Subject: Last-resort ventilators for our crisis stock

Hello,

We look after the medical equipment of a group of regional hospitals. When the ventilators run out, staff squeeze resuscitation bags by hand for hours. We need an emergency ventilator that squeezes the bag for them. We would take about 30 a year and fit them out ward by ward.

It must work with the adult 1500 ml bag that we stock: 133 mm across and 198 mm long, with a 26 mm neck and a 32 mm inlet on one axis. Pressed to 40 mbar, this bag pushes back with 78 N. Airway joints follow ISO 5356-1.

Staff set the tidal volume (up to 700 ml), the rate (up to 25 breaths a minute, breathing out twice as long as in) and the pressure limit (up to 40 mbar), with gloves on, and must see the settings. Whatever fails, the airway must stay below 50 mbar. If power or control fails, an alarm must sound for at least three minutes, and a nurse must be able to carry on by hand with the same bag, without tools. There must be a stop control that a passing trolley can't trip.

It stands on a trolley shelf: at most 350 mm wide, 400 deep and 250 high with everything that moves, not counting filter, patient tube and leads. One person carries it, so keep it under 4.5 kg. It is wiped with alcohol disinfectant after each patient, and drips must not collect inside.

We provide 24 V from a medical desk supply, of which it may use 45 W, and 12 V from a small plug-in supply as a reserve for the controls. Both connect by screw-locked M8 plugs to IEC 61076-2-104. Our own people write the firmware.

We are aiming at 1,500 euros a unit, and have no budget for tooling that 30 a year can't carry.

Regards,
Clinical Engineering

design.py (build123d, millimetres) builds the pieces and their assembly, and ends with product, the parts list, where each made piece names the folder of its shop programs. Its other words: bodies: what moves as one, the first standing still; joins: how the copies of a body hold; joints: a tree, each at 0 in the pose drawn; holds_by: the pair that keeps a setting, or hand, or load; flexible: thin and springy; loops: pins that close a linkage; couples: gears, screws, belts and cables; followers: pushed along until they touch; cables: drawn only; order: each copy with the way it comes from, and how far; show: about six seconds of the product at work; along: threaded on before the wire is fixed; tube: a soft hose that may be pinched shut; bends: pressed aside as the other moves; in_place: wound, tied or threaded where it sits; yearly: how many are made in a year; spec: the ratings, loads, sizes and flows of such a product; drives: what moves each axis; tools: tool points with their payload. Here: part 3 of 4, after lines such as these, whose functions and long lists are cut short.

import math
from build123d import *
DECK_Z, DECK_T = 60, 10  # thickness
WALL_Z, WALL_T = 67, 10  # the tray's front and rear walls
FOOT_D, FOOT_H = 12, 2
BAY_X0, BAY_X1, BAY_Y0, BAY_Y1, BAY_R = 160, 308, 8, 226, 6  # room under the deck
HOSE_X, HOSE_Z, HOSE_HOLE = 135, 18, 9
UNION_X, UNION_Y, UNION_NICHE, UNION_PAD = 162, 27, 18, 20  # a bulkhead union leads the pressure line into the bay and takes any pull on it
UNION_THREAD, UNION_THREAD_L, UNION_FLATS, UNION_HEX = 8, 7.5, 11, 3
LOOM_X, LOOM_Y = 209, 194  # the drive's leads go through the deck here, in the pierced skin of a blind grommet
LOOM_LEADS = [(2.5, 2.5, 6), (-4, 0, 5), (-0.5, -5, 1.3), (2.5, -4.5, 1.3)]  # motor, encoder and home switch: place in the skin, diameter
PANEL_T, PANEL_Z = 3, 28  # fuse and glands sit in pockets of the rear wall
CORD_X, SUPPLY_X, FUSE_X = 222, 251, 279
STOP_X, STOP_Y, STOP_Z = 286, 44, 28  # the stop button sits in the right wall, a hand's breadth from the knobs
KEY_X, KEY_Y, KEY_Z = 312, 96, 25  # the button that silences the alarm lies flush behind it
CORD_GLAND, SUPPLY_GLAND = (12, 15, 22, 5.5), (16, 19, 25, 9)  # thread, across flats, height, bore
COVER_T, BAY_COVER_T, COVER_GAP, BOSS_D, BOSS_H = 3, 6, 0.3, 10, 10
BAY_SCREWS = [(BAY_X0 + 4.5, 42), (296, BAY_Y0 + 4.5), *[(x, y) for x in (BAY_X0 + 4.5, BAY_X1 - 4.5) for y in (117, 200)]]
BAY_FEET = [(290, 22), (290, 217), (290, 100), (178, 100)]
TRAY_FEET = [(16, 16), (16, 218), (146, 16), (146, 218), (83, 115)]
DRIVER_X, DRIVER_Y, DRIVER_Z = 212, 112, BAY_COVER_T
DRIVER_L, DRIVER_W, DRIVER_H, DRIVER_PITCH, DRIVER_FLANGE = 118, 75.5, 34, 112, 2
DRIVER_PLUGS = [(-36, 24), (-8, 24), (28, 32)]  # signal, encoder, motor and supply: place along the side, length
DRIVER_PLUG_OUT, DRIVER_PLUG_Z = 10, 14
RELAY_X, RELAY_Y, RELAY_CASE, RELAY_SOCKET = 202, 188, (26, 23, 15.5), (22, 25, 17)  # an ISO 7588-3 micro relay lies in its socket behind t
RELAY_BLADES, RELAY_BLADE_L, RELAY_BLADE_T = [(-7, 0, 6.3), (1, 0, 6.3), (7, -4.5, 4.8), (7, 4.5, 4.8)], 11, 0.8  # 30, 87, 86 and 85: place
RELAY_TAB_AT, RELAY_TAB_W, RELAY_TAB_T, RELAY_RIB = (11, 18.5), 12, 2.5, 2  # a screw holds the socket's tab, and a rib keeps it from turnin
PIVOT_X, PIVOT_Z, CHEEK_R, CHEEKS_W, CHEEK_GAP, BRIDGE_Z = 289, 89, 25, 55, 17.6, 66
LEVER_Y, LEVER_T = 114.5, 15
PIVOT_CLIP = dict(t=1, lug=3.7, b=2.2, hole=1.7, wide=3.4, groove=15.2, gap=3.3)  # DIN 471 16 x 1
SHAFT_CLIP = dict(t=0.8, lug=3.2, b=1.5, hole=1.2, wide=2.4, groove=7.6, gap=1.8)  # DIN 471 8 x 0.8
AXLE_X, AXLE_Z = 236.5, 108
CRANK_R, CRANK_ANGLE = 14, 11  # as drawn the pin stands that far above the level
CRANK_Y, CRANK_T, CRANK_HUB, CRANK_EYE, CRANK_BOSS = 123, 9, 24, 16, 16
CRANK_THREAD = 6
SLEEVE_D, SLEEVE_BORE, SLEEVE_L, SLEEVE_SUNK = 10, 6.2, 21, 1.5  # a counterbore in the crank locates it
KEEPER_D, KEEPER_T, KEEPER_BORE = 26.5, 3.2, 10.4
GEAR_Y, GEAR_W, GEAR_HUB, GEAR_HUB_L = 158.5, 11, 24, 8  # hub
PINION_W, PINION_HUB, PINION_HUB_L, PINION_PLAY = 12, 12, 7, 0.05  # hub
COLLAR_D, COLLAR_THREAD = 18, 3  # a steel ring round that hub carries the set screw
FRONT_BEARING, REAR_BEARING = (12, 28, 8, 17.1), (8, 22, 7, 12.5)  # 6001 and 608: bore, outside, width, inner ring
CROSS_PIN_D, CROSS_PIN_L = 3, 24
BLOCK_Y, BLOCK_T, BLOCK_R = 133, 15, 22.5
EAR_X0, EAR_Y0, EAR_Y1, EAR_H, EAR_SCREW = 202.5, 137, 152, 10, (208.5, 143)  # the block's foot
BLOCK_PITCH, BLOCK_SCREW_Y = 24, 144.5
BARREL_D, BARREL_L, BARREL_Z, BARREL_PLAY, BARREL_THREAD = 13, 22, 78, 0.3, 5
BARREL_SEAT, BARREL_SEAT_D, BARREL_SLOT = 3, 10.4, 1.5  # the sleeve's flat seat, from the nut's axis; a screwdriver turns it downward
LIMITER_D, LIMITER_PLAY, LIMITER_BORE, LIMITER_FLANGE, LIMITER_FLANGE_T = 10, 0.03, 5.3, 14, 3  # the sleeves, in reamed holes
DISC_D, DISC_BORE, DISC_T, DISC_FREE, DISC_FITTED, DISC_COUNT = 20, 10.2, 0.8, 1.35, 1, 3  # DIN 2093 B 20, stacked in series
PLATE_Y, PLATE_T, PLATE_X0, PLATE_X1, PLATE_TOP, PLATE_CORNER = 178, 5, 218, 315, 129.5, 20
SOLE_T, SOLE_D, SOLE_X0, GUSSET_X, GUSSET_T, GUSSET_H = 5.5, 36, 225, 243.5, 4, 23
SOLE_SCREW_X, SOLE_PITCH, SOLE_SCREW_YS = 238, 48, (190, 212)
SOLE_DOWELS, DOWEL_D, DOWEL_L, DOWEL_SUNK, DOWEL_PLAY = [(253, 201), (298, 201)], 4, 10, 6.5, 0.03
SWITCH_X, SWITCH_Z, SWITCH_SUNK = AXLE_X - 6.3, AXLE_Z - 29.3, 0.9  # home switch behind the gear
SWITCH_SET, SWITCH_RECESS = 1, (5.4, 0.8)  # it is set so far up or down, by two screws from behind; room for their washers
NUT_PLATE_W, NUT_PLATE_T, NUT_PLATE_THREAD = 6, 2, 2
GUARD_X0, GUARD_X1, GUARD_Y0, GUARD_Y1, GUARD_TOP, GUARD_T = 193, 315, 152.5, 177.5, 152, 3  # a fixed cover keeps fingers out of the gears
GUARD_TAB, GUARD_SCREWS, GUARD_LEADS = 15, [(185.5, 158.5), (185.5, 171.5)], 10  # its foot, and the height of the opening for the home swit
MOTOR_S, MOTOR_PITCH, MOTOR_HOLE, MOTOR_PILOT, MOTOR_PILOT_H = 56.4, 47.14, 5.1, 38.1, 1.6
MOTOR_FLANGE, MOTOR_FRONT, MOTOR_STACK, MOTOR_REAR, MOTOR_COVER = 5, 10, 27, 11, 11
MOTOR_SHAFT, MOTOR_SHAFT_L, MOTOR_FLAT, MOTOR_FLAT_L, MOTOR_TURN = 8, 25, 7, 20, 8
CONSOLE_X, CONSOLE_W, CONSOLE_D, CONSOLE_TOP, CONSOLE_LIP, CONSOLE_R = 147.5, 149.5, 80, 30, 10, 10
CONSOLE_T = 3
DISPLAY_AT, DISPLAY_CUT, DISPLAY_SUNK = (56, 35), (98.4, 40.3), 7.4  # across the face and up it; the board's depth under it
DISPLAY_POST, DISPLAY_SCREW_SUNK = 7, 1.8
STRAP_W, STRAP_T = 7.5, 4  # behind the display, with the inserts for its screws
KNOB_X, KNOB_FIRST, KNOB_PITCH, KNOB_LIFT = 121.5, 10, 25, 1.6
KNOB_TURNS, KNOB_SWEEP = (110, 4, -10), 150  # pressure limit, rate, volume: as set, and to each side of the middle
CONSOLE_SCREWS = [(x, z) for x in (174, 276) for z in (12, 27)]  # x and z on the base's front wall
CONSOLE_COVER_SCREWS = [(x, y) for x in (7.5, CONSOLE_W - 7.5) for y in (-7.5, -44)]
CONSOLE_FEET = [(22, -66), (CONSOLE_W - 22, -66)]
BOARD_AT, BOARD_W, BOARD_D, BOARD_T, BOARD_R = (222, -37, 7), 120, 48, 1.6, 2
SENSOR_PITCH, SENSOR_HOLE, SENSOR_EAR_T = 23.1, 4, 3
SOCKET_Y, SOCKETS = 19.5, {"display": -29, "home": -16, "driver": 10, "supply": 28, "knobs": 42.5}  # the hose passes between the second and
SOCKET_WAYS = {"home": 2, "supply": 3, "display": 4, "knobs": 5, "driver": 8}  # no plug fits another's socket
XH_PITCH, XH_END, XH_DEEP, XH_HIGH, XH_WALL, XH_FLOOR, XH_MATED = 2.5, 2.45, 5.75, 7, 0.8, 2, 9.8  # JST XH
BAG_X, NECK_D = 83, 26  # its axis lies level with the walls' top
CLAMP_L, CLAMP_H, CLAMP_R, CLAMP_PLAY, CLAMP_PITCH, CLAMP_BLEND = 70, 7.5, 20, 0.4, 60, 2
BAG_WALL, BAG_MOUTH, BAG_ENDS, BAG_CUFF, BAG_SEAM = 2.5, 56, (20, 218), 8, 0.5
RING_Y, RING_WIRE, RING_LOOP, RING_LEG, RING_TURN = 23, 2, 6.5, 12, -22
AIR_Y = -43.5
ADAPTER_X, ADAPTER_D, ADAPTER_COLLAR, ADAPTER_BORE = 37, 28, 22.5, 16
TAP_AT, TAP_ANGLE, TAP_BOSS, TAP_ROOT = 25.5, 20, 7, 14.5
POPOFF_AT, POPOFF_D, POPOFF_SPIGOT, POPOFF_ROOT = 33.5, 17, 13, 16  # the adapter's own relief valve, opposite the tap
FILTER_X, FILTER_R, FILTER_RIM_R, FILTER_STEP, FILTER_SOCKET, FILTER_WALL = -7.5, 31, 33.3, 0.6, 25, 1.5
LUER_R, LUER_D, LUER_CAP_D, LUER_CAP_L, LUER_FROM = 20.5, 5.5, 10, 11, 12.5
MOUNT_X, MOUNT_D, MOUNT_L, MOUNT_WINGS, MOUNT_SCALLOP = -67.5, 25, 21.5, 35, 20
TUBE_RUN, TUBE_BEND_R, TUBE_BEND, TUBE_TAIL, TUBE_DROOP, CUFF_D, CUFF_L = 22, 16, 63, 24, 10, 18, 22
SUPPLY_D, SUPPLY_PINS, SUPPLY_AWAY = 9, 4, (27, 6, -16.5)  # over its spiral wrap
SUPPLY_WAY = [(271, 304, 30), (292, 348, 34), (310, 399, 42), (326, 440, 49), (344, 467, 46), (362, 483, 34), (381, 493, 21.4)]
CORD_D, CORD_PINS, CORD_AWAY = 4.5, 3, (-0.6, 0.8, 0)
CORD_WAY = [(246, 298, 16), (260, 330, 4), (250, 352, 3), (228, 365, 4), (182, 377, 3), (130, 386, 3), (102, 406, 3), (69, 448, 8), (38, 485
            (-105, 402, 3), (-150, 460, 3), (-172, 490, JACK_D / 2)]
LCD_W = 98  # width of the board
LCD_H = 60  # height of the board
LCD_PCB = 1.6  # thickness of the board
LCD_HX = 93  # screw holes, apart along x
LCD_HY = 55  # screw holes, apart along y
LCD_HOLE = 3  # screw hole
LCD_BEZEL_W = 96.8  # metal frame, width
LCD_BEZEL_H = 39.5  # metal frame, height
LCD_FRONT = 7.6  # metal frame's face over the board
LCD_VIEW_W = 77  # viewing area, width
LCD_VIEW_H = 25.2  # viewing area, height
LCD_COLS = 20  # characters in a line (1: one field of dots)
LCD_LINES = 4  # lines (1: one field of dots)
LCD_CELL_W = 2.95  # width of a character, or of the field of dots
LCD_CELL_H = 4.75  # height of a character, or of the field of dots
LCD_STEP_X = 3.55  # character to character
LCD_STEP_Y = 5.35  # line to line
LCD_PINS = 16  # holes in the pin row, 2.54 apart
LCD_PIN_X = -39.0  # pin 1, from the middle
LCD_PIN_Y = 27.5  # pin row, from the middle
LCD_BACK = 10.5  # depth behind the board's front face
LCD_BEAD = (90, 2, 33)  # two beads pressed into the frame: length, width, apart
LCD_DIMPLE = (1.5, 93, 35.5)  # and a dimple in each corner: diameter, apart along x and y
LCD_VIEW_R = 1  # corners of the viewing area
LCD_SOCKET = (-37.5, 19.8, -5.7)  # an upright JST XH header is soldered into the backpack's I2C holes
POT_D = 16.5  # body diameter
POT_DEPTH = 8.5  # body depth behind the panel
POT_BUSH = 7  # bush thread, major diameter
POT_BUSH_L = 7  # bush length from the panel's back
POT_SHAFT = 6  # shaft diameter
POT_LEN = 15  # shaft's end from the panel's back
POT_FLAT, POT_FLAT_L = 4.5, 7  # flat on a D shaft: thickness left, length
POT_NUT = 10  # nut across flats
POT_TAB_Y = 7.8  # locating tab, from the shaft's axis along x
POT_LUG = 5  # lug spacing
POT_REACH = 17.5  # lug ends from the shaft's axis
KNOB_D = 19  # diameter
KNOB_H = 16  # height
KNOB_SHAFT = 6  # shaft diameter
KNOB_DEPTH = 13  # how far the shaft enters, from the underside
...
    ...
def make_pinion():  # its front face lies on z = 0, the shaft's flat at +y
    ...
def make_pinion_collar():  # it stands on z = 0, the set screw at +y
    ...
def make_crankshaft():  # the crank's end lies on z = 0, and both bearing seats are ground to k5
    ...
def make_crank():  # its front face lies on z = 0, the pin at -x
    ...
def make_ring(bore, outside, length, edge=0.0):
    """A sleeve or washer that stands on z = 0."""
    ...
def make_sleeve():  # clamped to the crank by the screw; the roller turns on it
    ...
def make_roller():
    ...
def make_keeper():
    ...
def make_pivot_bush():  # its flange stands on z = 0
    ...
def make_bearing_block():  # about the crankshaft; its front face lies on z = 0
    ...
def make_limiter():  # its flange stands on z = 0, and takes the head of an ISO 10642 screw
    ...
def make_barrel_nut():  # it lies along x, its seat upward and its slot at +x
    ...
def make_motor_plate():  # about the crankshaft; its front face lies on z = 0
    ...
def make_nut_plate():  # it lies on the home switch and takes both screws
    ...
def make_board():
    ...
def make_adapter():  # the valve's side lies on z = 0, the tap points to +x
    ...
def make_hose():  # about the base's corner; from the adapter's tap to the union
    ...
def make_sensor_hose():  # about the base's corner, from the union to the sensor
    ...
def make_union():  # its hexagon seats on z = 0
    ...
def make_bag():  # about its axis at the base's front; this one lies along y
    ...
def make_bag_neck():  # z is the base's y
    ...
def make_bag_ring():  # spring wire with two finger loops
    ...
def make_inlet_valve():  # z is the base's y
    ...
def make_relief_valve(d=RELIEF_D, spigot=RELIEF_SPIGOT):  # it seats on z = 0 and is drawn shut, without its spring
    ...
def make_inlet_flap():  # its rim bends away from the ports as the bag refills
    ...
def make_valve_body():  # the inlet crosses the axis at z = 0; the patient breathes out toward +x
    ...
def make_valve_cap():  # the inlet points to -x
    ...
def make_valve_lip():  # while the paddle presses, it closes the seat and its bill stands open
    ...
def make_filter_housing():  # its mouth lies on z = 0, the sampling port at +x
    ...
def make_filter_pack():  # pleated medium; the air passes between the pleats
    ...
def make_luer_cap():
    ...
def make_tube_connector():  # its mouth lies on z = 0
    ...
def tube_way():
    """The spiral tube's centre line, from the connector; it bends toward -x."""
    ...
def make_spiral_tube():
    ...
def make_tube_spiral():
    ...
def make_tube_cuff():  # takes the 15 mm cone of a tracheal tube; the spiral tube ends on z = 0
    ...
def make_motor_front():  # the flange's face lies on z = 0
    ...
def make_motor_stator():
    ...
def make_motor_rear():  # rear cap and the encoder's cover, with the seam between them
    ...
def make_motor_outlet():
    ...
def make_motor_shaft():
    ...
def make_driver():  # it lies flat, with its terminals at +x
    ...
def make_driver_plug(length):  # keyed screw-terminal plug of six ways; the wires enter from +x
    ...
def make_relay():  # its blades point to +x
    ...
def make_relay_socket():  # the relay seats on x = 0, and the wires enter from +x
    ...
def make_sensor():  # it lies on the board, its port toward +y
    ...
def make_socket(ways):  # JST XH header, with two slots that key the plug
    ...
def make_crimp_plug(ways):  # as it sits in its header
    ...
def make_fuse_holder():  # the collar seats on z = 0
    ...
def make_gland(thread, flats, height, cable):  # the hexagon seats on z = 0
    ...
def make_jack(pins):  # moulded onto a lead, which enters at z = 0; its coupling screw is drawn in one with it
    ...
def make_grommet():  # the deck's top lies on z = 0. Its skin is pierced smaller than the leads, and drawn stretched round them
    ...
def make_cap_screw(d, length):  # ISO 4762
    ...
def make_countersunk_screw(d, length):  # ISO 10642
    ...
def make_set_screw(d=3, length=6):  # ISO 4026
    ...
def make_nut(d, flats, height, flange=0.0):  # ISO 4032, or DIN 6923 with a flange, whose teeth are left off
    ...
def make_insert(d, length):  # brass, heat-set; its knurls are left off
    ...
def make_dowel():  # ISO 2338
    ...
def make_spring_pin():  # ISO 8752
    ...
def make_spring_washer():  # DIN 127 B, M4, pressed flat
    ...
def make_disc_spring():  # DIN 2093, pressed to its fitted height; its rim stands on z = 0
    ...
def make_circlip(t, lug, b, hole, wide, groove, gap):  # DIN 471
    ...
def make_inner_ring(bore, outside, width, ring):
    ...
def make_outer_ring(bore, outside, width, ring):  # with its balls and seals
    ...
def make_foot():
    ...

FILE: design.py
# ================================================================ Display, controls and switches, to their data sheets


def make_lcd_board():
    with BuildPart() as board:
        with Locations((0, 0, -LCD_PCB / 2)):
            Box(LCD_W, LCD_H, LCD_PCB)
        with GridLocations(LCD_HX, LCD_HY, 2, 2):
            Hole(LCD_HOLE / 2)
        with Locations(*[(LCD_PIN_X + 2.54 * i, LCD_PIN_Y, 0) for i in range(LCD_PINS)]):
            Hole(0.5)
    return board.part


def make_lcd_bezel():
    with BuildPart() as bezel:
        with Locations((0, 0, LCD_FRONT / 2)):
            Box(LCD_BEZEL_W, LCD_BEZEL_H, LCD_FRONT)
        with Locations((0, 0, LCD_FRONT / 2 - 0.25)):
            Box(LCD_BEZEL_W - 1, LCD_BEZEL_H - 1, LCD_FRONT - 0.5, mode=Mode.SUBTRACT)
        with BuildSketch(Plane.XY.offset(LCD_FRONT)):
            RectangleRounded(LCD_VIEW_W, LCD_VIEW_H, LCD_VIEW_R)
        extrude(amount=-1, mode=Mode.SUBTRACT)
        with BuildSketch(Plane.XY.offset(LCD_FRONT)):
            with GridLocations(0, LCD_BEAD[2], 1, 2):
                SlotOverall(*LCD_BEAD[:2])
            with GridLocations(*LCD_DIMPLE[1:], 2, 2):
                Circle(LCD_DIMPLE[0] / 2)
        extrude(amount=-0.25, mode=Mode.SUBTRACT)
    return bezel.part


def make_lcd_screen():
    with BuildPart() as screen:
        with Locations((0, 0, LCD_FRONT / 2 - 0.25)):
            Box(LCD_BEZEL_W - 1, LCD_BEZEL_H - 1, LCD_FRONT - 0.5)  # the glass and the light guide behind it
        with Locations((0, 0, LCD_FRONT - 0.5)):
            with GridLocations(LCD_STEP_X, LCD_STEP_Y, LCD_COLS, LCD_LINES):
                Box(LCD_CELL_W, LCD_CELL_H, 0.5)
    return screen.part


def make_lcd_chips():  # bare, under drops of epoxy
    with BuildPart() as chips:
        with Locations((0, -2, -LCD_PCB)):
            with GridLocations(0.4 * LCD_W, 0, 2, 1):
                Cylinder(8, 2, align=DOWN)
        fillet(chips.edges().group_by(Axis.Z)[0], 1.5)
    return chips.part


def make_lcd_backpack():
    x, y, back = LCD_PIN_X + 19.05, LCD_PIN_Y - 7.7, -LCD_PCB - 2.5
    with BuildPart() as backpack:
        with Locations((x, LCD_PIN_Y, -LCD_PCB - 1.25)):
            Box(40.6, 2.5, 2.5)  # the pin header's strip
        with Locations(*[(LCD_PIN_X + 2.54 * i, LCD_PIN_Y, -3.4) for i in range(LCD_PINS)]):
            Box(0.6, 0.6, 8.2)
        with Locations((x, y, back - 0.8)):
            Box(41.5, 19, 1.6)
        with Locations((x + 7, y - 1, back - 1.6 - (LCD_BACK - LCD_PCB - 4.1) / 2)):
            Box(6.5, 6.5, LCD_BACK - LCD_PCB - 4.1)  # contrast trimmer
        with Locations((x + 7, y - 1, -LCD_BACK)):
            Cylinder(1.8, 0.8, mode=Mode.SUBTRACT)
        with Locations((x - 6, y - 1, back - 2.8)):
            Box(7.5, 10.3, 2.4)
        with Locations((x + 19, y - 3, back - 2.85)):
            Box(2.5, 10.16, 2.5)  # the backlight's jumper
    return backpack.part

def make_pot_body():
    with BuildPart() as body:
        with Locations((0, 0, -POT_DEPTH / 2)):
            Cylinder(POT_D / 2, POT_DEPTH)
        fillet(body.edges().sort_by(Axis.Z)[0], 0.8)
        with Locations((0, -POT_REACH / 2 + 2.5, -2.6)):  # the track's board, with the lugs riveted on
            Box(3 * POT_LUG - 1, POT_REACH - 5, 1.4)
        with Locations(*[(x, -POT_REACH / 2, -3.55) for x in (-POT_LUG, 0, POT_LUG)]):
            Box(2.2, POT_REACH, 0.5)
        with Locations(*[(x, 1 - POT_REACH, -3.55) for x in (-POT_LUG, 0, POT_LUG)]):
            Cylinder(0.6, 1, mode=Mode.SUBTRACT)
        with Locations((0, 0, POT_BUSH_L / 2)):
            Cylinder(POT_BUSH / 2, POT_BUSH_L)
        chamfer(body.edges().sort_by(Axis.Z)[-1], 0.3)
        with Locations((POT_TAB_Y, 0, 0.5)):
            Box(0.9, 2.4, 2)  # bent from the front plate
        with Locations((0, 0, -1.5)):
            Cylinder(POT_SHAFT / 2 + 0.06, POT_BUSH_L + 2, align=UP, mode=Mode.SUBTRACT)
    return body.part


def make_pot_shaft():
    with BuildPart() as shaft:
        with Locations((0, 0, POT_LEN / 2 - 0.7)):
            Cylinder(POT_SHAFT / 2, POT_LEN + 1.4)
        chamfer(shaft.edges().sort_by(Axis.Z)[-1], 0.5)
        with Locations((0, POT_SHAFT / 2 - POT_FLAT, POT_LEN)):
            Box(POT_SHAFT, POT_SHAFT, POT_FLAT_L, align=(Align.CENTER, Align.MAX, Align.MAX), mode=Mode.SUBTRACT)
    return shaft.part


def make_pot_nut():
    with BuildPart() as nut:
        with BuildSketch(Plane.XY.offset(CONSOLE_T)):
            Circle(POT_NUT / 2 + 0.8)  # washer
        extrude(amount=0.5)
        with BuildSketch(Plane.XY.offset(CONSOLE_T + 0.5)):
            RegularPolygon(POT_NUT / 2, 6, major_radius=False)
        extrude(amount=2)
        with Locations((0, 0, CONSOLE_T)):
            Cylinder(POT_BUSH / 2 + 0.03, 10, mode=Mode.SUBTRACT)
    return nut.part


def make_knob():
    with BuildPart() as knob:
        Cylinder(KNOB_D / 2, KNOB_H, align=UP)
        chamfer(knob.edges().group_by(Axis.Z)[-1], 0.6)
        with BuildSketch(Plane.XY.offset(1.5)):
            with PolarLocations(KNOB_D / 2, KNOB_TEETH, 180 / KNOB_TEETH):
                Rectangle(0.5, 0.5, rotation=45)
        extrude(amount=KNOB_H - 4, mode=Mode.SUBTRACT)  # fine straight knurl
        with Locations((0, 0, KNOB_RING_Z)):
            Torus(KNOB_D / 2, KNOB_RING_R, mode=Mode.SUBTRACT)
        Cylinder(KNOB_NUT / 2, KNOB_NUT_H, align=UP, mode=Mode.SUBTRACT)
        Cylinder(KNOB_SHAFT / 2 + 0.03, KNOB_DEPTH, align=UP, mode=Mode.SUBTRACT)
        with Locations(Location((0, 0, KNOB_SCREW_Z), (90, 0, 0))):
            Cylinder(KNOB_SCREW / 2, KNOB_D, align=UP, mode=Mode.SUBTRACT)
        with Locations((0, KNOB_D / 2 - 2.5, KNOB_H)):
            Box(0.8, 4.5, 0.6, mode=Mode.SUBTRACT)  # engraved mark
    return knob.part


def make_knob_screw():
    flat, length = POT_FLAT - POT_SHAFT / 2, 6
    with BuildPart() as screw:
        with Locations(Location((0, -flat, KNOB_SCREW_Z), (90, 0, 0))):
            Cylinder(KNOB_SCREW / 2, length, align=UP)
        with BuildSketch(Plane((0, -flat - length, KNOB_SCREW_Z), z_dir=(0, 1, 0))):
            RegularPolygon(KNOB_KEY / 2, 6, major_radius=False)
        extrude(amount=0.5 * length, mode=Mode.SUBTRACT)
    return screw.part


def make_stop_body():
    with BuildPart() as body:
        Cylinder(STOP_COLLAR / 2, STOP_COLLAR_H, align=UP)
        fillet(body.edges().group_by(Axis.Z)[-1], 1.2)
        Cylinder(STOP_D / 2, STOP_MAX_PANEL + STOP_NUT_H + 2, rotation=(180, 0, 0), align=UP)
        with Locations((0, 0, STOP_COLLAR_H)):
            Cylinder(0.41 * STOP_D + 0.15, 2 * STOP_TRAVEL + 2, mode=Mode.SUBTRACT)  # the head's stem slides here
    return body.part


def make_stop_head():
    with BuildPart() as head:
        with Locations((0, 0, STOP_RISE - STOP_HEAD_H / 2)):
            Cylinder(STOP_HEAD / 2, STOP_HEAD_H)
        fillet(head.edges().group_by(Axis.Z)[-1], 0.5 * STOP_HEAD_H)
        fillet(head.edges().group_by(Axis.Z)[0], 1.5)
        with Locations((0, 0, STOP_COLLAR_H - 0.8)):
            Cylinder(0.41 * STOP_D, STOP_RISE - STOP_COLLAR_H - 2, align=UP)
        with BuildSketch(Plane.XY.offset(STOP_RISE)):  # arrows that show the way to turn
            for a in (0, 120, 240):
                SlotArc(CenterArc((0, 0), 0.19 * STOP_HEAD, a, 60), 0.035 * STOP_HEAD)
                with Locations(Location((0.19 * STOP_HEAD * math.cos(math.radians(a)), 0.19 * STOP_HEAD * math.sin(math.radians(a)), 0), (0, 0, a + 30))):
                    RegularPolygon(0.07 * STOP_HEAD, 3)
        extrude(amount=-0.7, mode=Mode.SUBTRACT)
    return head.part


def make_stop_nut():
    with BuildPart() as nut:
        with Locations((0, 0, -STOP_PANEL - STOP_NUT_H / 2)):
            Cylinder(STOP_NUT / 2, STOP_NUT_H)
            with PolarLocations(STOP_NUT / 2, 12):
                Cylinder(0.05 * STOP_NUT, STOP_NUT_H, mode=Mode.SUBTRACT)
            Cylinder(STOP_D / 2, STOP_NUT_H, mode=Mode.SUBTRACT)
    return nut.part


def make_stop_contacts():
    top = -STOP_MAX_PANEL - STOP_NUT_H - 2
    with BuildPart() as contacts:
        with Locations((0, 0, top - 3)):
            Box(STOP_COLLAR, STOP_COLLAR, 6)  # coupling on the body's end
        fillet(contacts.edges().filter_by(Axis.Z), 2)
        with Locations((0, 0, (top - 6 - STOP_DEEP) / 2)):
            with GridLocations(STOP_BLOCK_W, 0, STOP_BLOCKS, 1):
                Box(STOP_BLOCK_W - 0.3, STOP_BLOCK_L, STOP_DEEP + top - 6)
        with Locations((0, 0, -STOP_DEEP - STOP_TERM_L / 2)):
            with GridLocations(STOP_BLOCK_W, STOP_BLOCK_L - 1.6 * STOP_TERM_W, STOP_BLOCKS, 2):
                Box(STOP_TERM_W, STOP_TERM_T, STOP_TERM_L)
    return contacts.part


def make_key_body():
    with BuildPart() as body:
        Cylinder(KEY_HEAD / 2, KEY_HEAD_H, align=UP)
        chamfer(body.edges().sort_by(Axis.Z)[-1], 0.8)
        Cylinder(KEY_BARREL / 2, KEY_THREAD_L, align=DOWN)
        Cylinder(KEY_BARREL / 2 - 1, KEY_DEPTH, align=DOWN)  # plastic switch block
        with Locations((0, 0, -KEY_DEPTH)):
            with GridLocations(KEY_TAB_PITCH, 0, 2, 1):
                Box(0.5, 2.2, KEY_TAB_L, align=DOWN)
        with Locations((0, 0, KEY_HEAD_H + KEY_RAISE)):
            Hole(KEY_BUTTON / 2 + 0.1, KEY_BUTTON_H + KEY_TRAVEL + 0.1)
    return body.part


def make_key_button():
    with BuildPart() as button:
        with Locations((0, 0, KEY_HEAD_H + KEY_RAISE)):
            Cylinder(KEY_BUTTON / 2, KEY_BUTTON_H, align=DOWN)
        fillet(button.edges().sort_by(Axis.Z)[-1], 0.25)
    return button.part


def make_key_nut():
    with BuildPart() as nut:
        with BuildSketch(Plane.XY.offset(-KEY_PANEL)):
            RegularPolygon(KEY_NUT / 2, 6, major_radius=False)
            Circle(KEY_BARREL / 2 + 0.04, mode=Mode.SUBTRACT)
        extrude(amount=-KEY_NUT_H)
    return nut.part


def make_switch_case():
    top = SWITCH_H - SWITCH_BELOW
    with BuildPart() as case:
        with Locations((0, top - SWITCH_H / 2, SWITCH_T / 2)):
            Box(SWITCH_L, SWITCH_H, SWITCH_T)
        chamfer(case.edges().filter_by(Axis.Z), 0.4)
        with Locations((-SWITCH_PITCH / 2, 0, SWITCH_T / 2), (SWITCH_PITCH / 2, 0, SWITCH_T / 2)):
            Cylinder(SWITCH_HOLE / 2, SWITCH_T, mode=Mode.SUBTRACT)
        with Locations((SWITCH_PX, top - 1.4, SWITCH_T / 2)):
            Box(SWITCH_PD + 0.9, 2.8, SWITCH_PD + 0.1, mode=Mode.SUBTRACT)  # the plunger's guide
        with Locations((SWITCH_HX, SWITCH_HY, SWITCH_T / 2)):
            Cylinder(0.65, SWITCH_WIDE + 0.2, mode=Mode.SUBTRACT)  # groove for the lever's hinge
        with BuildSketch(Plane.XY.offset(SWITCH_T - 1.2)):
            with Locations((0, top - SWITCH_H / 2)):
                Rectangle(SWITCH_L, SWITCH_H)
                Rectangle(SWITCH_L - 0.4, SWITCH_H - 0.4, mode=Mode.SUBTRACT)
        extrude(amount=0.15, mode=Mode.SUBTRACT)  # joint of case and cover
    return case.part


def make_switch_lever():
    under = (SWITCH_PX - SWITCH_HX) * math.tan(math.radians(SWITCH_LIFT)) + SWITCH_HY  # the lever's height over the plunger
    foot = SWITCH_H - SWITCH_BELOW - 1
    with BuildPart() as lever:
        with Locations(Location((SWITCH_HX, SWITCH_HY, SWITCH_T / 2), (0, 0, SWITCH_LIFT))):
            Cylinder(0.6, SWITCH_WIDE)  # rolled end, the hinge
            with Locations((SWITCH_REACH / 2, 0, 0)):
                Box(SWITCH_REACH, 0.3, SWITCH_WIDE)
            if SWITCH_ROLLER:
                with Locations((SWITCH_REACH, SWITCH_RISE / 2 + 0.3, SWITCH_WIDE / 2 - 0.15), (SWITCH_REACH, SWITCH_RISE / 2 + 0.3, 0.15 - SWITCH_WIDE / 2)):
                    Box(2, SWITCH_RISE + 0.9, 0.3)  # ears
                with Locations((SWITCH_REACH, SWITCH_RISE, 0)):
                    Cylinder(SWITCH_ROLLER / 2, SWITCH_WIDE - 0.6)
                    Cylinder(0.6, SWITCH_WIDE + 0.4)
        with Locations(Location((SWITCH_PX, (under - 0.1 + foot) / 2, SWITCH_T / 2), (90, 0, 0))):
            Cylinder(SWITCH_PD / 2, under - 0.1 - foot)  # the plunger, which follows the lever
    return lever.part


def make_switch_terminals():
    with BuildPart() as tabs:
        with Locations(*[(x, -SWITCH_BELOW - SWITCH_TERM_L / 2, SWITCH_T / 2) for x in SWITCH_TX]):
            Box(SWITCH_TERM_T, SWITCH_TERM_L, SWITCH_TERM_W)
        if SWITCH_EYE:
            with Locations(*[Location((x, -SWITCH_BELOW - SWITCH_TERM_L + 2.2, SWITCH_T / 2), (0, 90, 0)) for x in SWITCH_TX]):
                Cylinder(SWITCH_EYE / 2, 2, mode=Mode.SUBTRACT)
    return tabs.part


# ================================================================ Assembly

STAND = Location((0, 0, FOOT_H))  # the base stands on its feet
UNDER = Rotation(180, 0, 0)


def at(x, y, z):
    return STAND * Location((x, y, z))


def front(x, y, z, angle=0):
    """A place whose z points to the front, turned anticlockwise by angle as seen from there."""
    return STAND * Location(Plane((x, y, z), (1, 0, 0), (0, -1, 0))) * Rotation(0, 0, angle)


def rear(x, y, z):
    return STAND * lying(x, y, z)


def airway(x, turn=0):
    """A place on the airway's axis whose z points to the patient, and whose x points to the front or, turned, down."""
    return STAND * Location(Plane((x, AIR_Y, WALL_Z), (0, -1, 0), (-1, 0, 0))) * Rotation(0, 0, turn)


def on_face(x, y, z=0, angle=0):
    return at(CONSOLE_X, 0, 0) * Location(FACE) * Location((x, y, z), (0, 0, angle))


def spot(place):
    return [round(v, 3) for v in place.position]


on_axle = lambda y: front(AXLE_X, y, AXLE_Z, -CRANK_ANGLE)
on_roller = lambda y: front(ROLLER_X, y, ROLLER_Z)
on_pivot = lambda y: front(PIVOT_X, y, PIVOT_Z)
on_board = lambda name: at(*BOARD_AT) * Location((SOCKETS[name], SOCKET_Y, BOARD_T))
AT_MOTOR = front(MOTOR_X, MOTOR_Y, MOTOR_Z)
AT_PINION = front(MOTOR_X, GEAR_Y, MOTOR_Z, MOTOR_TURN)
AT_COLLAR = AT_PINION * Location((0, 0, -PINION_W - PINION_HUB_L))
AT_SWITCH = front(SWITCH_X, PLATE_Y + SWITCH_SUNK, SWITCH_Z)
BEHIND_SWITCH = [rear(SWITCH_X + i * SWITCH_PITCH / 2, MOTOR_Y - SWITCH_RECESS[1], SWITCH_Z) for i in (-1, 1)]
AT_DISPLAY = on_face(*DISPLAY_AT, -DISPLAY_SUNK)
AT_DISPLAY_SOCKET = AT_DISPLAY * Location(LCD_SOCKET, (180, 0, 90))
AT_STOP = STAND * Location(Plane((STOP_X, STOP_Y, STOP_Z), (0, 0, 1), (1, 0, 0)))
AT_KEY = STAND * Location(Plane((KEY_X, KEY_Y, KEY_Z), (0, 0, 1), (1, 0, 0)))
AT_UNION = STAND * Location(Plane((UNION_X, UNION_Y, HOSE_Z), (0, 1, 0), (-1, 0, 0)))
AT_RELAY = at(RELAY_X, RELAY_Y, BAY_COVER_T + RELAY_SOCKET[2] / 2)
AT_DISCS = [at(x, y, LIMITER_Z + (k + 0.5) * DISC_FITTED) * Rotation(180 * (k + 1), 0, 0) * Location((0, 0, -DISC_FITTED / 2)) for x, y in BLOCK_SCREWS for k in range(DISC_COUNT)]
AT_TUBE = airway(MOUNT_X, -TUBE_DROOP)
AT_DRIVER_PLUGS = [at(DRIVER_X + DRIVER_W / 2, DRIVER_Y + y, DRIVER_Z + DRIVER_PLUG_Z + 4) for y, _ in DRIVER_PLUGS]
OUTLET_Y = MOTOR_Y + MOTOR_FRONT + MOTOR_STACK + MOTOR_REAR / 2
SLEEVE_END = CRANK_Y + SLEEVE_SUNK - SLEEVE_L
CLAMP_BOLTS = [(BAG_X + i * CLAMP_PITCH / 2, WALL_T / 2) for i in (-1, 1)]
COVER_SCREWS = [(CONSOLE_X + x, y) for x, y in CONSOLE_COVER_SCREWS]
FEET = TRAY_FEET + BAY_FEET + [(CONSOLE_X + x, y) for x, y in CONSOLE_FEET]

if __name__ == "__main__":
    insert_m3, insert_m4, short_insert_m4, insert_m5 = make_insert(3, 6), make_insert(4, 8), make_insert(4, 5), make_insert(5, 8)
    washer_m2, washer_m4, washer_m5, spring_washer = make_ring(2.2, 5, 0.3), make_ring(4.3, 9, 0.8), make_ring(5.3, 10, 1), make_spring_washer()
    screw_m2, screw_m25, screw_m3, screw_m5 = make_cap_screw(2, 12), make_cap_screw(2.5, 12), make_cap_screw(3, 6), make_cap_screw(5, 16)
    sensor_screw, screw_m4, sole_screw, block_screw = make_cap_screw(3, 8), make_cap_screw(4, 16), make_cap_screw(4, 20), make_countersunk_screw(BARREL_THREAD, 40)
    cover_screw, bay_screw = make_countersunk_screw(3, 8), make_countersunk_screw(3, 12)
    strip, spring_pin, dowel, foot = make_backing_strip(), make_spring_pin(), make_dowel(), make_foot()
    nut_m3, flange_nut = make_nut(3, 5.5, 2.4), make_nut(5, 8, 5, 11.8)
    guard_screw = make_cap_screw(4, 8)
    strap, insert_m25 = make_display_strap(), make_insert(2.5, STRAP_T)
    pivot_bush, limiter, barrel_nut, disc_spring = make_pivot_bush(), make_limiter(), make_barrel_nut(), make_disc_spring()
    display_socket, display_plug = make_socket(4), make_crimp_plug(4)
    pot_body, pot_shaft, pot_nut, knob, knob_screw = make_pot_body(), make_pot_shaft(), make_pot_nut(), make_knob(), make_knob_screw()
    signal_plug = make_driver_plug(DRIVER_PLUGS[0][1])
    knobs = list(zip(KNOB_PLACES, KNOB_TURNS))
    tube = tube_way()
    assembly = Compound(children=[
        STAND * make_base(),  # Base-1
        at(BAY_X0, BAY_Y0, 0) * make_bay_cover(),  # Bay cover-1
        at(CONSOLE_X, 0, 0) * make_console(),  # Console-1
        at(CONSOLE_X, 0, 0) * make_console_cover(),  # Console cover-1
        *[at(x, y, BAY_COVER_T) * UNDER * insert_m3 for x, y in BAY_SCREWS],  # Insert M3
        *[at(x, y, COVER_T) * UNDER * insert_m3 for x, y in COVER_SCREWS],  # Insert M3
        *[at(x, y, DRIVER_Z) * insert_m3 for x, y in DRIVER_SCREWS],  # Insert M3
        *[at(x, y, BOARD_AT[2]) * insert_m3 for x, y in BOARD_SCREWS],  # Insert M3
        *[at(x, y, 0) * UNDER * cover_screw for x, y in COVER_SCREWS],  # Cover screw
        *[at(x, y, 0) * UNDER * bay_screw for x, y in BAY_SCREWS],  # Bay screw
        *[at(x, y, 0) * foot for x, y in FEET],  # Foot
        at(LOOM_X, LOOM_Y, DECK_Z) * make_grommet(),  # Grommet-1
        *[rear(x, 0, z) * insert_m4 for x, z in CONSOLE_SCREWS],  # Console insert
        *[rear(x, BAY_Y0, z) * washer_m4 for x, z in CONSOLE_SCREWS],  # Washer M4
        *[rear(x, BAY_Y0 + 0.8, z) * screw_m4 for x, z in CONSOLE_SCREWS],  # Console screw

        front(PIVOT_X, LEVER_Y, PIVOT_Z, -LEVER_ANGLE) * make_lever(),  # Lever-1
        on_pivot(CHEEKS_Y) * make_pivot_pin(),  # Pivot pin-1
        *[side(PIVOT_X, LEVER_Y + i * LEVER_T / 2, PIVOT_Z) * pivot_bush for side, i in ((front, -1), (rear, 1))],  # Pivot bush
        rear(PIVOT_X, CHEEKS_Y + PIVOT_GROOVE, PIVOT_Z) * make_circlip(**PIVOT_CLIP),  # Pivot circlip-1

        front(AXLE_X, PLATE_Y, AXLE_Z) * make_motor_plate(),  # Motor plate-1
        *[at(x, y, DECK_Z + SOLE_T) * short_insert_m4 for x, y in SOLE_SCREWS],  # Sole insert
        *[at(SOLE_SCREW_X + SOLE_PITCH / 2, y, STRIP_Z) * strip for y in SOLE_SCREW_YS],  # Backing strip
        *[at(x, y, STRIP_Z) * UNDER * washer_m4 for x, y in SOLE_SCREWS],  # Washer M4
        *[at(x, y, STRIP_Z - 0.8) * UNDER * spring_washer for x, y in SOLE_SCREWS],  # Spring washer
        *[at(x, y, STRIP_Z - 1.7) * UNDER * sole_screw for x, y in SOLE_SCREWS],  # Sole screw
        *[at(x, y, DECK_Z - DOWEL_SUNK) * dowel for x, y in SOLE_DOWELS],  # Dowel
        AT_MOTOR * make_motor_front(),  # Motor front-1
        AT_MOTOR * make_motor_stator(),  # Motor stator-1
        AT_MOTOR * make_motor_rear(),  # Motor rear-1
        at(MOTOR_X - MOTOR_S / 2, OUTLET_Y, MOTOR_Z) * Rotation(0, -90, 0) * make_motor_outlet(),  # Motor outlet-1
        AT_MOTOR * Rotation(0, 0, MOTOR_TURN) * make_motor_shaft(),  # Motor shaft-1
        *[rear(MOTOR_X + x, MOTOR_Y + MOTOR_FLANGE, MOTOR_Z + z) * screw_m5 for x, z in MOTOR_CORNERS],  # Motor screw
        *[front(MOTOR_X + x, PLATE_Y, MOTOR_Z + z, 15) * flange_nut for x, z in MOTOR_CORNERS],  # Flange nut
        AT_PINION * make_pinion(),  # Pinion-1
        AT_COLLAR * make_pinion_collar(),  # Pinion collar-1
        AT_COLLAR * Location((0, COLLAR_D / 2, PINION_HUB_L / 2), (-90, 0, 0)) * make_set_screw(),  # Pinion set screw-1
        on_axle(CRANK_Y) * make_crankshaft(),  # Crankshaft-1
        on_axle(GEAR_Y) * make_gear(),  # Gear-1
        on_axle(CRANK_Y) * make_crank(),  # Crank-1
        *[on_axle(CRANK_Y + y) * Location((0, CROSS_PIN_L / 2, 0), (-90, 0, 0)) * spring_pin for y in CROSS_PINS],  # Spring pin
        rear(AXLE_X, REAR_BEARING_Y, AXLE_Z) * make_inner_ring(*REAR_BEARING),  # Rear inner ring-1
        rear(AXLE_X, REAR_BEARING_Y, AXLE_Z) * make_outer_ring(*REAR_BEARING),  # Rear outer ring-1
        rear(AXLE_X, CRANK_Y + AXLE_GROOVE, AXLE_Z) * make_circlip(**SHAFT_CLIP),  # Shaft circlip-1
        front(AXLE_X, BLOCK_Y, AXLE_Z) * make_bearing_block(),  # Bearing block-1
        rear(AXLE_X, FRONT_BEARING_Y, AXLE_Z) * make_inner_ring(*FRONT_BEARING),  # Front inner ring-1
        rear(AXLE_X, FRONT_BEARING_Y, AXLE_Z) * make_outer_ring(*FRONT_BEARING),  # Front outer ring-1
        *[at(x, y, BARREL_Z) * UNDER * Rotation(0, 0, 90) * barrel_nut for x, y in BLOCK_SCREWS],  # Barrel nut
        at(AXLE_X, BLOCK_SCREW_Y, STRIP_Z) * make_pressure_plate(),  # Pressure plate-1
        *[place * disc_spring for place in AT_DISCS],  # Disc spring
        *[at(x, y, LIMITER_Z) * UNDER * limiter for x, y in BLOCK_SCREWS],  # Dowel sleeve
        *[at(x, y, LIMITER_Z - LIMITER_FLANGE_T) * UNDER * block_screw for x, y in BLOCK_SCREWS],  # Block screw
        at(*EAR_SCREW, DECK_Z) * insert_m5,  # Ear insert-1
        at(*EAR_SCREW, DECK_Z + EAR_H + 1) * make_cap_screw(5, 20),  # Ear screw-1
        STAND * make_gear_cover(),  # Gear cover-1
        *[at(x, y, DECK_Z) * insert_m4 for x, y in GUARD_SCREWS],  # Guard insert
        *[at(x, y, DECK_Z + GUARD_T) * guard_screw for x, y in GUARD_SCREWS],  # Guard screw
        on_roller(CRANK_Y + SLEEVE_SUNK) * make_sleeve(),  # Sleeve-1
        on_roller(CRANK_Y - 0.1) * make_roller(),  # Roller-1
        on_roller(SLEEVE_END + KEEPER_T + 0.1) * make_keeper(),  # Keeper washer-1
        on_roller(SLEEVE_END) * make_ring(6.4, 12, 1.6),  # Washer M6-1
        on_roller(SLEEVE_END - 1.6) * make_cap_screw(CRANK_THREAD, 30),  # Crank screw-1
        AT_SWITCH * make_switch_case(),  # Home switch-1
        AT_SWITCH * make_switch_lever(),  # Home switch lever-1
        AT_SWITCH * make_switch_terminals(),  # Home switch terminals-1
        AT_SWITCH * Location((0, 0, SWITCH_T)) * make_nut_plate(),  # Nut plate-1
        *[place * washer_m2 for place in BEHIND_SWITCH],  # Washer M2
        *[place * Location((0, 0, 0.3)) * screw_m2 for place in BEHIND_SWITCH],  # Switch screw

        AT_DISPLAY * make_lcd_board(),  # Display board-1
        AT_DISPLAY * make_lcd_bezel(),  # Display bezel-1
        AT_DISPLAY * make_lcd_screen(),  # Display screen-1
        AT_DISPLAY * make_lcd_chips(),  # Display chips-1
        AT_DISPLAY * make_lcd_backpack(),  # Display backpack-1
        *[on_face(x, y, -DISPLAY_SCREW_SUNK) * screw_m25 for x, y in DISPLAY_SCREWS],  # Display screw
        *[AT_DISPLAY * Location((i * LCD_HX / 2, 0, -LCD_PCB)) * strap for i in (-1, 1)],  # Display strap
        *[on_face(x, y, -DISPLAY_SUNK - LCD_PCB) * insert_m25 for x, y in DISPLAY_SCREWS],  # Display insert
        *[on_face(*place, -CONSOLE_T, 90) * pot_body for place in KNOB_PLACES],  # Potentiometer
        *[on_face(*place, -CONSOLE_T, turn) * pot_shaft for place, turn in knobs],  # Potentiometer shaft
        *[on_face(*place, -CONSOLE_T) * pot_nut for place in KNOB_PLACES],  # Potentiometer nut
        *[on_face(*place, KNOB_LIFT, turn) * knob for place, turn in knobs],  # Knob
        *[on_face(*place, KNOB_LIFT, turn) * knob_screw for place, turn in knobs],  # Knob screw
        at(*BOARD_AT) * make_board(),  # Controller board-1
        at(*SENSOR_PLACE) * Rotation(0, 0, -90) * make_sensor(),  # Pressure sensor-1
        *[at(*BOARD_AT) * Location((x, y, BOARD_T + SENSOR_EAR_T)) * sensor_screw for x, y in SENSOR_HOLES],  # Sensor screw
        *[at(*BOARD_AT) * Location((x, y, 0)) * UNDER * nut_m3 for x, y in SENSOR_HOLES],  # Sensor nut
        on_board("home") * make_socket(2),  # Socket XH2-1
        on_board("home") * make_crimp_plug(2),  # Plug XH2-1
        on_board("supply") * make_socket(3),  # Socket XH3-1
        on_board("supply") * make_crimp_plug(3),  # Plug XH3-1
        *[place * display_socket for place in (on_board("display"), AT_DISPLAY_SOCKET)],  # Socket XH4
        *[place * display_plug for place in (on_board("display"), AT_DISPLAY_SOCKET)],  # Plug XH4
        on_board("knobs") * make_socket(5),  # Socket XH5-1

        on_board("knobs") * make_crimp_plug(5),  # Plug XH5-1
        on_board("driver") * make_socket(8),  # Socket XH8-1
        on_board("driver") * make_crimp_plug(8),  # Plug XH8-1
        *[at(x, y, BOARD_AT[2] + BOARD_T) * screw_m3 for x, y in BOARD_SCREWS],  # Screw M3
        at(DRIVER_X, DRIVER_Y, DRIVER_Z) * make_driver(),  # Driver-1
        *[place * signal_plug for place in AT_DRIVER_PLUGS[:2]],  # Driver signal plug
        AT_DRIVER_PLUGS[2] * make_driver_plug(DRIVER_PLUGS[2][1]),  # Driver power plug-1
        *[at(x, y, DRIVER_Z + DRIVER_FLANGE) * screw_m3 for x, y in DRIVER_SCREWS],  # Screw M3
        AT_RELAY * make_relay(),  # Relay-1
        AT_RELAY * make_relay_socket(),  # Relay socket-1
        at(*RELAY_SCREW, BAY_COVER_T) * short_insert_m4,  # Relay insert-1
        at(*RELAY_SCREW, BAY_COVER_T + RELAY_TAB_T) * washer_m4,  # Washer M4-9
        at(*RELAY_SCREW, BAY_COVER_T + RELAY_TAB_T + 0.8) * make_cap_screw(4, 8),  # Relay screw-1
        AT_STOP * make_stop_body(),  # Stop button-1
        AT_STOP * make_stop_head(),  # Stop button head-1
        AT_STOP * Location((0, 0, STOP_PANEL - PANEL_T)) * make_stop_nut(),  # Stop button nut-1
        AT_STOP * make_stop_contacts(),  # Stop button contacts-1
        AT_KEY * make_key_body(),  # Silence button-1
        AT_KEY * make_key_button(),  # Silence button cap-1
        AT_KEY * Location((0, 0, KEY_PANEL + BAY_X1 - KEY_X)) * make_key_nut(),  # Silence button nut-1
        rear(FUSE_X, PANEL_Y, PANEL_Z) * make_fuse_holder(),  # Fuse holder-1
        front(FUSE_X, BAY_Y1, PANEL_Z) * make_nut(FUSE_THREAD, 14, 3),  # Fuse holder nut-1
        rear(SUPPLY_X, PANEL_Y, PANEL_Z) * make_gland(*SUPPLY_GLAND),  # Supply gland-1
        front(SUPPLY_X, BAY_Y1, PANEL_Z) * make_nut(16, 22, 5),  # Supply gland nut-1
        rear(CORD_X, PANEL_Y, PANEL_Z) * make_gland(*CORD_GLAND),  # Cord gland-1
        front(CORD_X, BAY_Y1, PANEL_Z) * make_nut(12, 17, 5),  # Cord gland nut-1
        Location(Plane(SUPPLY_WAY[-1], z_dir=SUPPLY_AWAY)) * make_jack(SUPPLY_PINS),  # Supply jack-1
        Location(Plane(CORD_WAY[-1], z_dir=CORD_AWAY)) * make_jack(CORD_PINS),  # Cord jack-1

        at(BAG_X, 0, WALL_Z) * make_bag(),  # Bag-1
        rear(BAG_X, 0, WALL_Z) * make_bag_neck(),  # Bag neck-1
        front(BAG_X, RING_Y, WALL_Z, RING_TURN) * make_bag_ring(),  # Bag ring-1
        rear(BAG_X, 0, WALL_Z) * make_inlet_valve(),  # Inlet valve-1
        rear(BAG_X, 0, WALL_Z) * make_inlet_flap(),  # Inlet flap-1
        rear(BAG_X + RELIEF_X, BAG_ENDS[1] + 3, WALL_Z + RELIEF_Z) * make_relief_valve(),  # Relief valve-1
        at(BAG_X, WALL_T / 2, WALL_Z) * make_neck_clamp(),  # Neck clamp-1
        at(BAG_X, WALL_T / 2, WALL_Z) * make_clamp_liner(),  # Clamp liner-1
        *[at(x, y, WALL_Z) * insert_m5 for x, y in CLAMP_BOLTS],  # Clamp insert
        *[at(x, y, WALL_Z + CLAMP_H) * washer_m5 for x, y in CLAMP_BOLTS],  # Washer M5
        at(*EAR_SCREW, DECK_Z + EAR_H) * washer_m5,  # Washer M5-3
        *[at(x, y, WALL_Z + CLAMP_H + 1) * screw_m5 for x, y in CLAMP_BOLTS],  # Clamp screw
        airway(BAG_X) * make_valve_body(),  # Patient valve-1
        airway(BAG_X) * make_valve_cap(),  # Patient valve cap-1
        airway(BAG_X) * make_valve_lip(),  # Patient valve lip-1
        airway(ADAPTER_X, TAP_ANGLE - 90) * make_adapter(),  # Adapter-1
        airway(ADAPTER_X, TAP_ANGLE - 90) * Location((-POPOFF_ROOT, 0, POPOFF_AT), (0, -90, 0)) * make_relief_valve(POPOFF_D, POPOFF_SPIGOT),  # Airway relief valve-1
        STAND * make_hose(),  # Pressure hose-1
        AT_UNION * make_union(),  # Hose union-1
        AT_UNION * Location((0, 0, -PANEL_T)) * UNDER * make_nut(UNION_THREAD, UNION_FLATS, UNION_HEX),  # Hose union nut-1
        STAND * make_sensor_hose(),  # Sensor hose-1
        airway(FILTER_X) * make_filter_housing(),  # Filter-1
        airway(FILTER_X) * make_filter_pack(),  # Filter pack-1
        airway(FILTER_X) * Location((LUER_R, 0, LUER_FROM)) * make_luer_cap(),  # Filter cap-1
        AT_TUBE * make_tube_connector(),  # Tube connector-1
        AT_TUBE * make_spiral_tube(),  # Spiral tube-1
        AT_TUBE * make_tube_spiral(),  # Tube spiral-1
        AT_TUBE * Location(Plane(tube @ 1, Vector(0, 1, 0).cross(tube % 1), tube % 1)) * make_tube_cuff(),  # Tube cuff-1
    ])


# ================================================================ Product


def copies(name, last, first=1):
    return [f"{name}-{k}" for k in range(first, last + 1)]


def white(folder, material="PETG"):
    return {"folder": folder, "material": material, "finish": "#f1efea plastic"}


def part_of(unit, material, finish, grams, *threads):
    return {"bought": unit, "material": material, "finish": finish, "grams": grams, **({"threads": list(threads)} if threads else {})}


def thread(male, d, pitch, start, end):
    """A thread between two points, or between two heights on the z axis."""
    start, end = (p if isinstance(p, list) else [0, 0, p] for p in (start, end))
    return {"male": male, "d": d, "pitch": pitch, "from": start, "to": end}


def put(names, way, travel):
    return {"put": names if isinstance(names, list) else [names], "from": list(way), "travel": travel}


def upward(angle):
    """The way that rises by angle from +x, as seen from the front."""
    x, z = polar(1, angle)
    return x, 0, z


def cable(d, colour, first_way, *points, last_way, lift=FOOT_H):
    """A lead on the frame through these places; between its ends it heads from the place before to the place after."""
    points = [Vector(p) + Vector(0, 0, lift) for p in points]
    ways = [Vector(first_way), *((b - p).normalized() + (p - a).normalized() for a, p, b in zip(points, points[1:], points[2:])), Vector(last_way)]
    return {"d": d, "finish": colour, "through": [["frame", [round(v, 2) for v in p], [round(v, 3) for v in w.normalized()]] for p, w in zip(points, ways)]}


def place_on(place, x, y, z):
    return (STAND.inverse() * place * Location((x, y, z))).position


def socket(name, pin=None):
    """Where a wire enters this pin of a plug on the board, or a lead its middle."""
    return place_on(on_board(name), (pin - (SOCKET_WAYS[name] + 1) / 2) * XH_PITCH if pin else 0, 0, XH_MATED)


def from_bay(z, plug, bend=7):
    """A loop at this height in the bay, which lets the console's cover come 60 down with its board, and the way through the window to a plug."""
    far = min(195, plug.X - 30)
    under_hose = [(plug.X - 12, 19, z), (plug.X - 2, 13, z + 5)] if z < HOSE_Z else []
    return [(far + 38, 49, z), (far + 15, 48, z), (far, 33, z), (far + 15, 19, z), *under_hose, (plug.X, 2, plug.Z + bend), plug + Vector(0, 0.3, 0.7) * bend, plug]


def through_deck(k):
    x, y, _ = LOOM_LEADS[k]
    return [(LOOM_X + x, LOOM_Y + y, DECK_Z + z) for z in (2, -5)]


def driver_plug(k, along=0, out=0):
    return place_on(AT_DRIVER_PLUGS[k], DRIVER_PLUG_OUT + out, along, 0)


ABOVE, BELOW, FRONT, REAR, LEFT, RIGHT = (0, 0, 1), (0, 0, -1), (0, -1, 0), (0, 1, 0), (-1, 0, 0), (1, 0, 0)
OVER_FACE, UNDER_FACE = FACE.z_dir, -FACE.z_dir
MOTOR = "NEMA stepper motor 23, 56 x 59 with 1000-line encoder, D shaft 8, 1.2 N m, 24 V 4 A"
DRIVER = "closed-loop stepper driver CL57, 24 to 48 V, 5 A, 4 W loss"
DISPLAY = "character or graphic LCD module 2004, 20 x 4, 98 x 60, 5 V"
POT = "rotary potentiometer 16 mm, 10k linear, D shaft 15, M7"
KNOB = "control knob with set screw, 19 x 16, 6 mm shaft, aluminium"
STOP = "emergency stop button 16 mm, 30 mm head, twist release, 2 NC"
KEY = "panel push button 12 mm, momentary, flush, 2 A"
RELAY = "micro relay ISO 7588-3, 1 NO, 15 A, coil 24 V 1.2 W with diode, in a keyed socket with fixing tab"
UNION = "bulkhead union M8 x 1 with nut, two barbs for a 3.5 to 4 mm hose"
SWITCH = "subminiature microswitch with lever, roller, 20 x 10, 5 A, solder"
FUSE = "panel fuse holder 5 x 20, M12, with fuse T 2.5 A"
BAG = "adult resuscitation bag 1500 ml with 26 mm neck for a 15 mm cone, inlet valve and 45 mbar pop-off valve"
VALVE = "non-rebreathing patient valve, inlet cone 15 mm, others 22/15 and 30 mm, ISO 5356-1"
FILTER = "breathing filter, cones 22/15 mm, with capped Luer port"
MOUNT = "catheter mount, spiral tube 15 mm, cones 22 and 15 mm"
CONNECTORS = [f"XH{ways}-1" for ways in SOCKET_WAYS.values()]
SMOKED = "#4a4846 translucent plastic"
STOP_TABS, SENSE_TABS = ([place_on(AT_STOP, block * STOP_BLOCK_W / 2, i * (STOP_BLOCK_L - 1.6 * STOP_TERM_W) / 2, -STOP_DEEP - STOP_TERM_L) for i in (-1, 1)] for block in (-1, 1))
KEY_TABS = [place_on(AT_KEY, i * KEY_TAB_PITCH / 2, 0, -KEY_DEPTH - KEY_TAB_L) for i in (-1, 1)]
RELAY_IN, RELAY_OUT, COIL_PLUS, COIL_MINUS = (place_on(AT_RELAY, RELAY_SOCKET[0], y, z) for y, z, _ in RELAY_BLADES)
FUSE_TABS = [Vector(FUSE_X + x, PANEL_Y - FUSE_DEEP - 6, PANEL_Z) for x in (-3, 3)]
SWITCH_TABS = [place_on(AT_SWITCH, x, -SWITCH_BELOW - SWITCH_TERM_L, SWITCH_T / 2) for x in SWITCH_TX[::2]]
POT_LUGS = [[place_on(on_face(*place, -CONSOLE_T, 90), x, -POT_REACH + 1, -3.8) for x in (-POT_LUG, 0, POT_LUG)] for place in KNOB_PLACES]
KNOB_WIRES = [(POT_LUGS[2][0], "black"), (POT_LUGS[2][1], "yellow"), (POT_LUGS[2][2], "red"), (POT_LUGS[1][1], "green"), (POT_LUGS[0][1], "blue")]  # ground, volume, 5 V, rate, limit
OUTLETS = [Vector(MOTOR_X - MOTOR_S / 2 - 5, OUTLET_Y, MOTOR_Z + z) for z in (-5, 5)]
SUPPLY_END = Vector(SUPPLY_X, BAY_Y1 - 6, PANEL_Z)

product = {
    "name": "3D-printed emergency ventilator",
    "yearly": 30,
    "pieces": {
        "Base": white("base"),
        "Bay cover": white("bay_cover"),
        "Console": white("console"),
        "Console cover": white("console_cover"),
        "Gear cover": white("gear_cover"),
        "Display strap": white("display_strap"),
        "Neck clamp": white("neck_clamp"),
        "Lever": white("lever"),
        "Bearing block": white("bearing_block"),
        "Motor plate": white("motor_plate", "ASA"),
        "Keeper washer": white("keeper_washer"),
        "Adapter": white("adapter", "resin"),
        "Gear": white("gear", "acetal (POM)"),
        "Pinion": white("pinion", "PA6"),
        "Pivot pin": white("pivot_pin", "acetal (POM)"),
        "Pinion collar": {"folder": "pinion_collar", "material": "free-cutting steel 11SMnPb30", "finish": "blackened steel", "threads": [thread(False, COLLAR_THREAD, 0.5, [0, PINION_HUB / 2, PINION_HUB_L / 2], [0, COLLAR_D / 2, PINION_HUB_L / 2])]},
        "Backing strip": {"folder": "backing_strip", "material": "stainless steel 304", "finish": "stainless steel"},
        "Pressure plate": {"folder": "pressure_plate", "material": "stainless steel 304", "finish": "stainless steel"},
        "Nut plate": {"folder": "nut_plate", "material": "stainless steel 304", "finish": "stainless steel", "threads": [thread(False, NUT_PLATE_THREAD, 0.4, [x, 0, 0], [x, 0, NUT_PLATE_T]) for x in (-SWITCH_PITCH / 2, SWITCH_PITCH / 2)]},
        "Crankshaft": {"folder": "crankshaft", "material": "stainless steel 303", "finish": "stainless steel"},
        "Crank": {"folder": "crank", "material": "aluminium 7075-T6", "finish": "aluminium", "threads": [thread(False, CRANK_THREAD, 1, [-CRANK_R, 0, 0], [-CRANK_R, 0, -CRANK_T])]},
        "Sleeve": {"folder": "sleeve", "material": "stainless steel 303", "finish": "stainless steel"},
        "Dowel sleeve": {"folder": "dowel_sleeve", "material": "stainless steel 303", "finish": "stainless steel"},
        "Barrel nut": {"folder": "barrel_nut", "material": "stainless steel 303", "finish": "stainless steel", "threads": [thread(False, BARREL_THREAD, 0.8, BARREL_SEAT, -BARREL_D / 2)]},
        "Controller board": {"folder": "controller_board", "material": "FR4", "finish": "green"},
        "Motor front": part_of(MOTOR, "die-cast aluminium", "aluminium", 80),
        "Motor stator": part_of(MOTOR, "laminated steel", "black paint", 520),
        "Motor rear": part_of(MOTOR, "die-cast aluminium", "aluminium", 120),
        "Motor outlet": part_of(MOTOR, "rubber", "black rubber", 2),
        "Motor shaft": part_of(MOTOR, "steel", "blackened steel", 13),
        "Driver": part_of(DRIVER, "aluminium", "black paint", 260),
        "Driver signal plug": part_of(DRIVER, "pa6", "green plastic", 6),
        "Driver power plug": part_of(DRIVER, "pa6", "green plastic", 10),
        "Display board": part_of(DISPLAY, "glass-filled epoxy board", "green", 17.9),
        "Display bezel": part_of(DISPLAY, "mild steel", "black", 14.8),
        "Display screen": part_of(DISPLAY, "glass and acrylic light guide", "#0848f0 plastic, lit", 33.6),
        "Display chips": part_of(DISPLAY, "epoxy", "black", 0.9),
        "Display backpack": part_of("I2C adapter board PCF8574 for character displays, 5 V, its four-pin strip not fitted", "epoxy board with parts", "black", 6),
        "Potentiometer": part_of(POT, "zinc steel", "zinc steel", 6.5, thread(True, POT_BUSH, 0.75, 1, POT_BUSH_L)),
        "Potentiometer shaft": part_of(POT, "aluminium", "aluminium", 1.2),
        "Potentiometer nut": part_of(POT, "nickel brass", "nickel", 0.8, thread(False, POT_BUSH, 0.75, CONSOLE_T, CONSOLE_T + 2.5)),
        "Knob": part_of(KNOB, "aluminium", "black paint", 10, thread(False, KNOB_SCREW, 0.5, [0, -3, KNOB_SCREW_Z], [0, -KNOB_D / 2, KNOB_SCREW_Z])),
        "Knob screw": part_of(KNOB, "steel", "blackened steel", 0.25, thread(True, KNOB_SCREW, 0.5, [0, -1.5, KNOB_SCREW_Z], [0, -7.5, KNOB_SCREW_Z])),
        "Pressure sensor": part_of("pressure sensor MPX5010GP, 0 to 100 mbar, 5 V, analog", "pps", "black plastic", 4),
        **{f"{half} XH{ways}": part_of(f"connector JST XH, {ways} ways, header and crimp plug, 3 A", "pa6", "white plastic", round(0.1 * ways, 1)) for ways in SOCKET_WAYS.values() for half in ("Socket", "Plug")},
        "Home switch": part_of(SWITCH, "pbt", "black plastic", 1.3),
        "Home switch lever": part_of(SWITCH, "stainless steel 301", "stainless steel", 0.25),
        "Home switch terminals": part_of(SWITCH, "brass", "silver-plated", 0.28),
        "Stop button": part_of(STOP, "pa6", "black plastic", 5, thread(True, STOP_D, 1, -9.5, -0.5)),
        "Stop button head": part_of(STOP, "pa6", "red plastic", 6),
        "Stop button nut": part_of(STOP, "pa6", "grey plastic", 1.5, thread(False, STOP_D, 1, -5.9, -2)),
        "Stop button contacts": part_of(STOP, "pa6", "grey plastic", 5),
        "Silence button": part_of(KEY, "stainless steel", "stainless steel", 5, thread(True, KEY_BARREL, 0.75, 0, -KEY_THREAD_L)),
        "Silence button cap": part_of(KEY, "stainless steel", "stainless steel", 0.8),
        "Silence button nut": part_of(KEY, "nickel brass", "nickel", 1.1, thread(False, KEY_BARREL, 0.75, -KEY_PANEL, -KEY_PANEL - KEY_NUT_H)),
        "Relay": part_of(RELAY, "pbt", "black plastic", 16),
        "Relay socket": part_of(RELAY, "pa6", "black plastic", 8),
        "Fuse holder": part_of(FUSE, "bakelite", "black plastic", 7, thread(True, FUSE_THREAD, 1, -10, 0)),
        "Fuse holder nut": part_of(FUSE, "pa6", "black plastic", 0.5, thread(False, FUSE_THREAD, 1, 0, 3)),
        "Supply gland": {"bought": "GLAND M16", "finish": "black plastic"},
        "Supply gland nut": part_of("locknut M16 x 1.5 for a cable gland, nylon", "pa6", "black plastic", 1.3, thread(False, 16, 1.5, 0, 5)),
        "Cord gland": {"bought": "GLAND M12", "finish": "black plastic"},
        "Cord gland nut": part_of("locknut M12 x 1.5 for a cable gland, nylon", "pa6", "black plastic", 0.8, thread(False, 12, 1.5, 0, 5)),
        "Supply jack": part_of("circular plug M8, screw-locked, 4 pins, moulded on its lead, 24 V 4 A", "pvc", "black plastic", 6),
        "Cord jack": part_of("circular plug M8, screw-locked, 3 pins, moulded on its lead, 12 V 1 A", "pvc", "black plastic", 6),
        "Grommet": {**part_of("rubber grommet, blind, for a 20 mm hole, 20 x 15, 1.5 mm panel", "rubber", "black rubber", 1.9), "flexible": True},
        "Clamp liner": part_of("self-adhesive silicone strip 5 x 4, 40 Shore A, 48 long", "silicone", "white rubber", 1),
        "Bag": part_of(BAG, "rubber EPDM", "#2c4257 rubber", 225),
        "Bag neck": part_of(BAG, "polysulphone", "#2b2928 translucent plastic", 24),
        "Bag ring": {**part_of("spring wire hose clip 61 mm, wire 2, with finger loops", "stainless spring steel 301", "stainless steel", 7), "flexible": True},
        "Inlet valve": part_of(BAG, "acetal (POM)", "#1b1b1d plastic", 27),
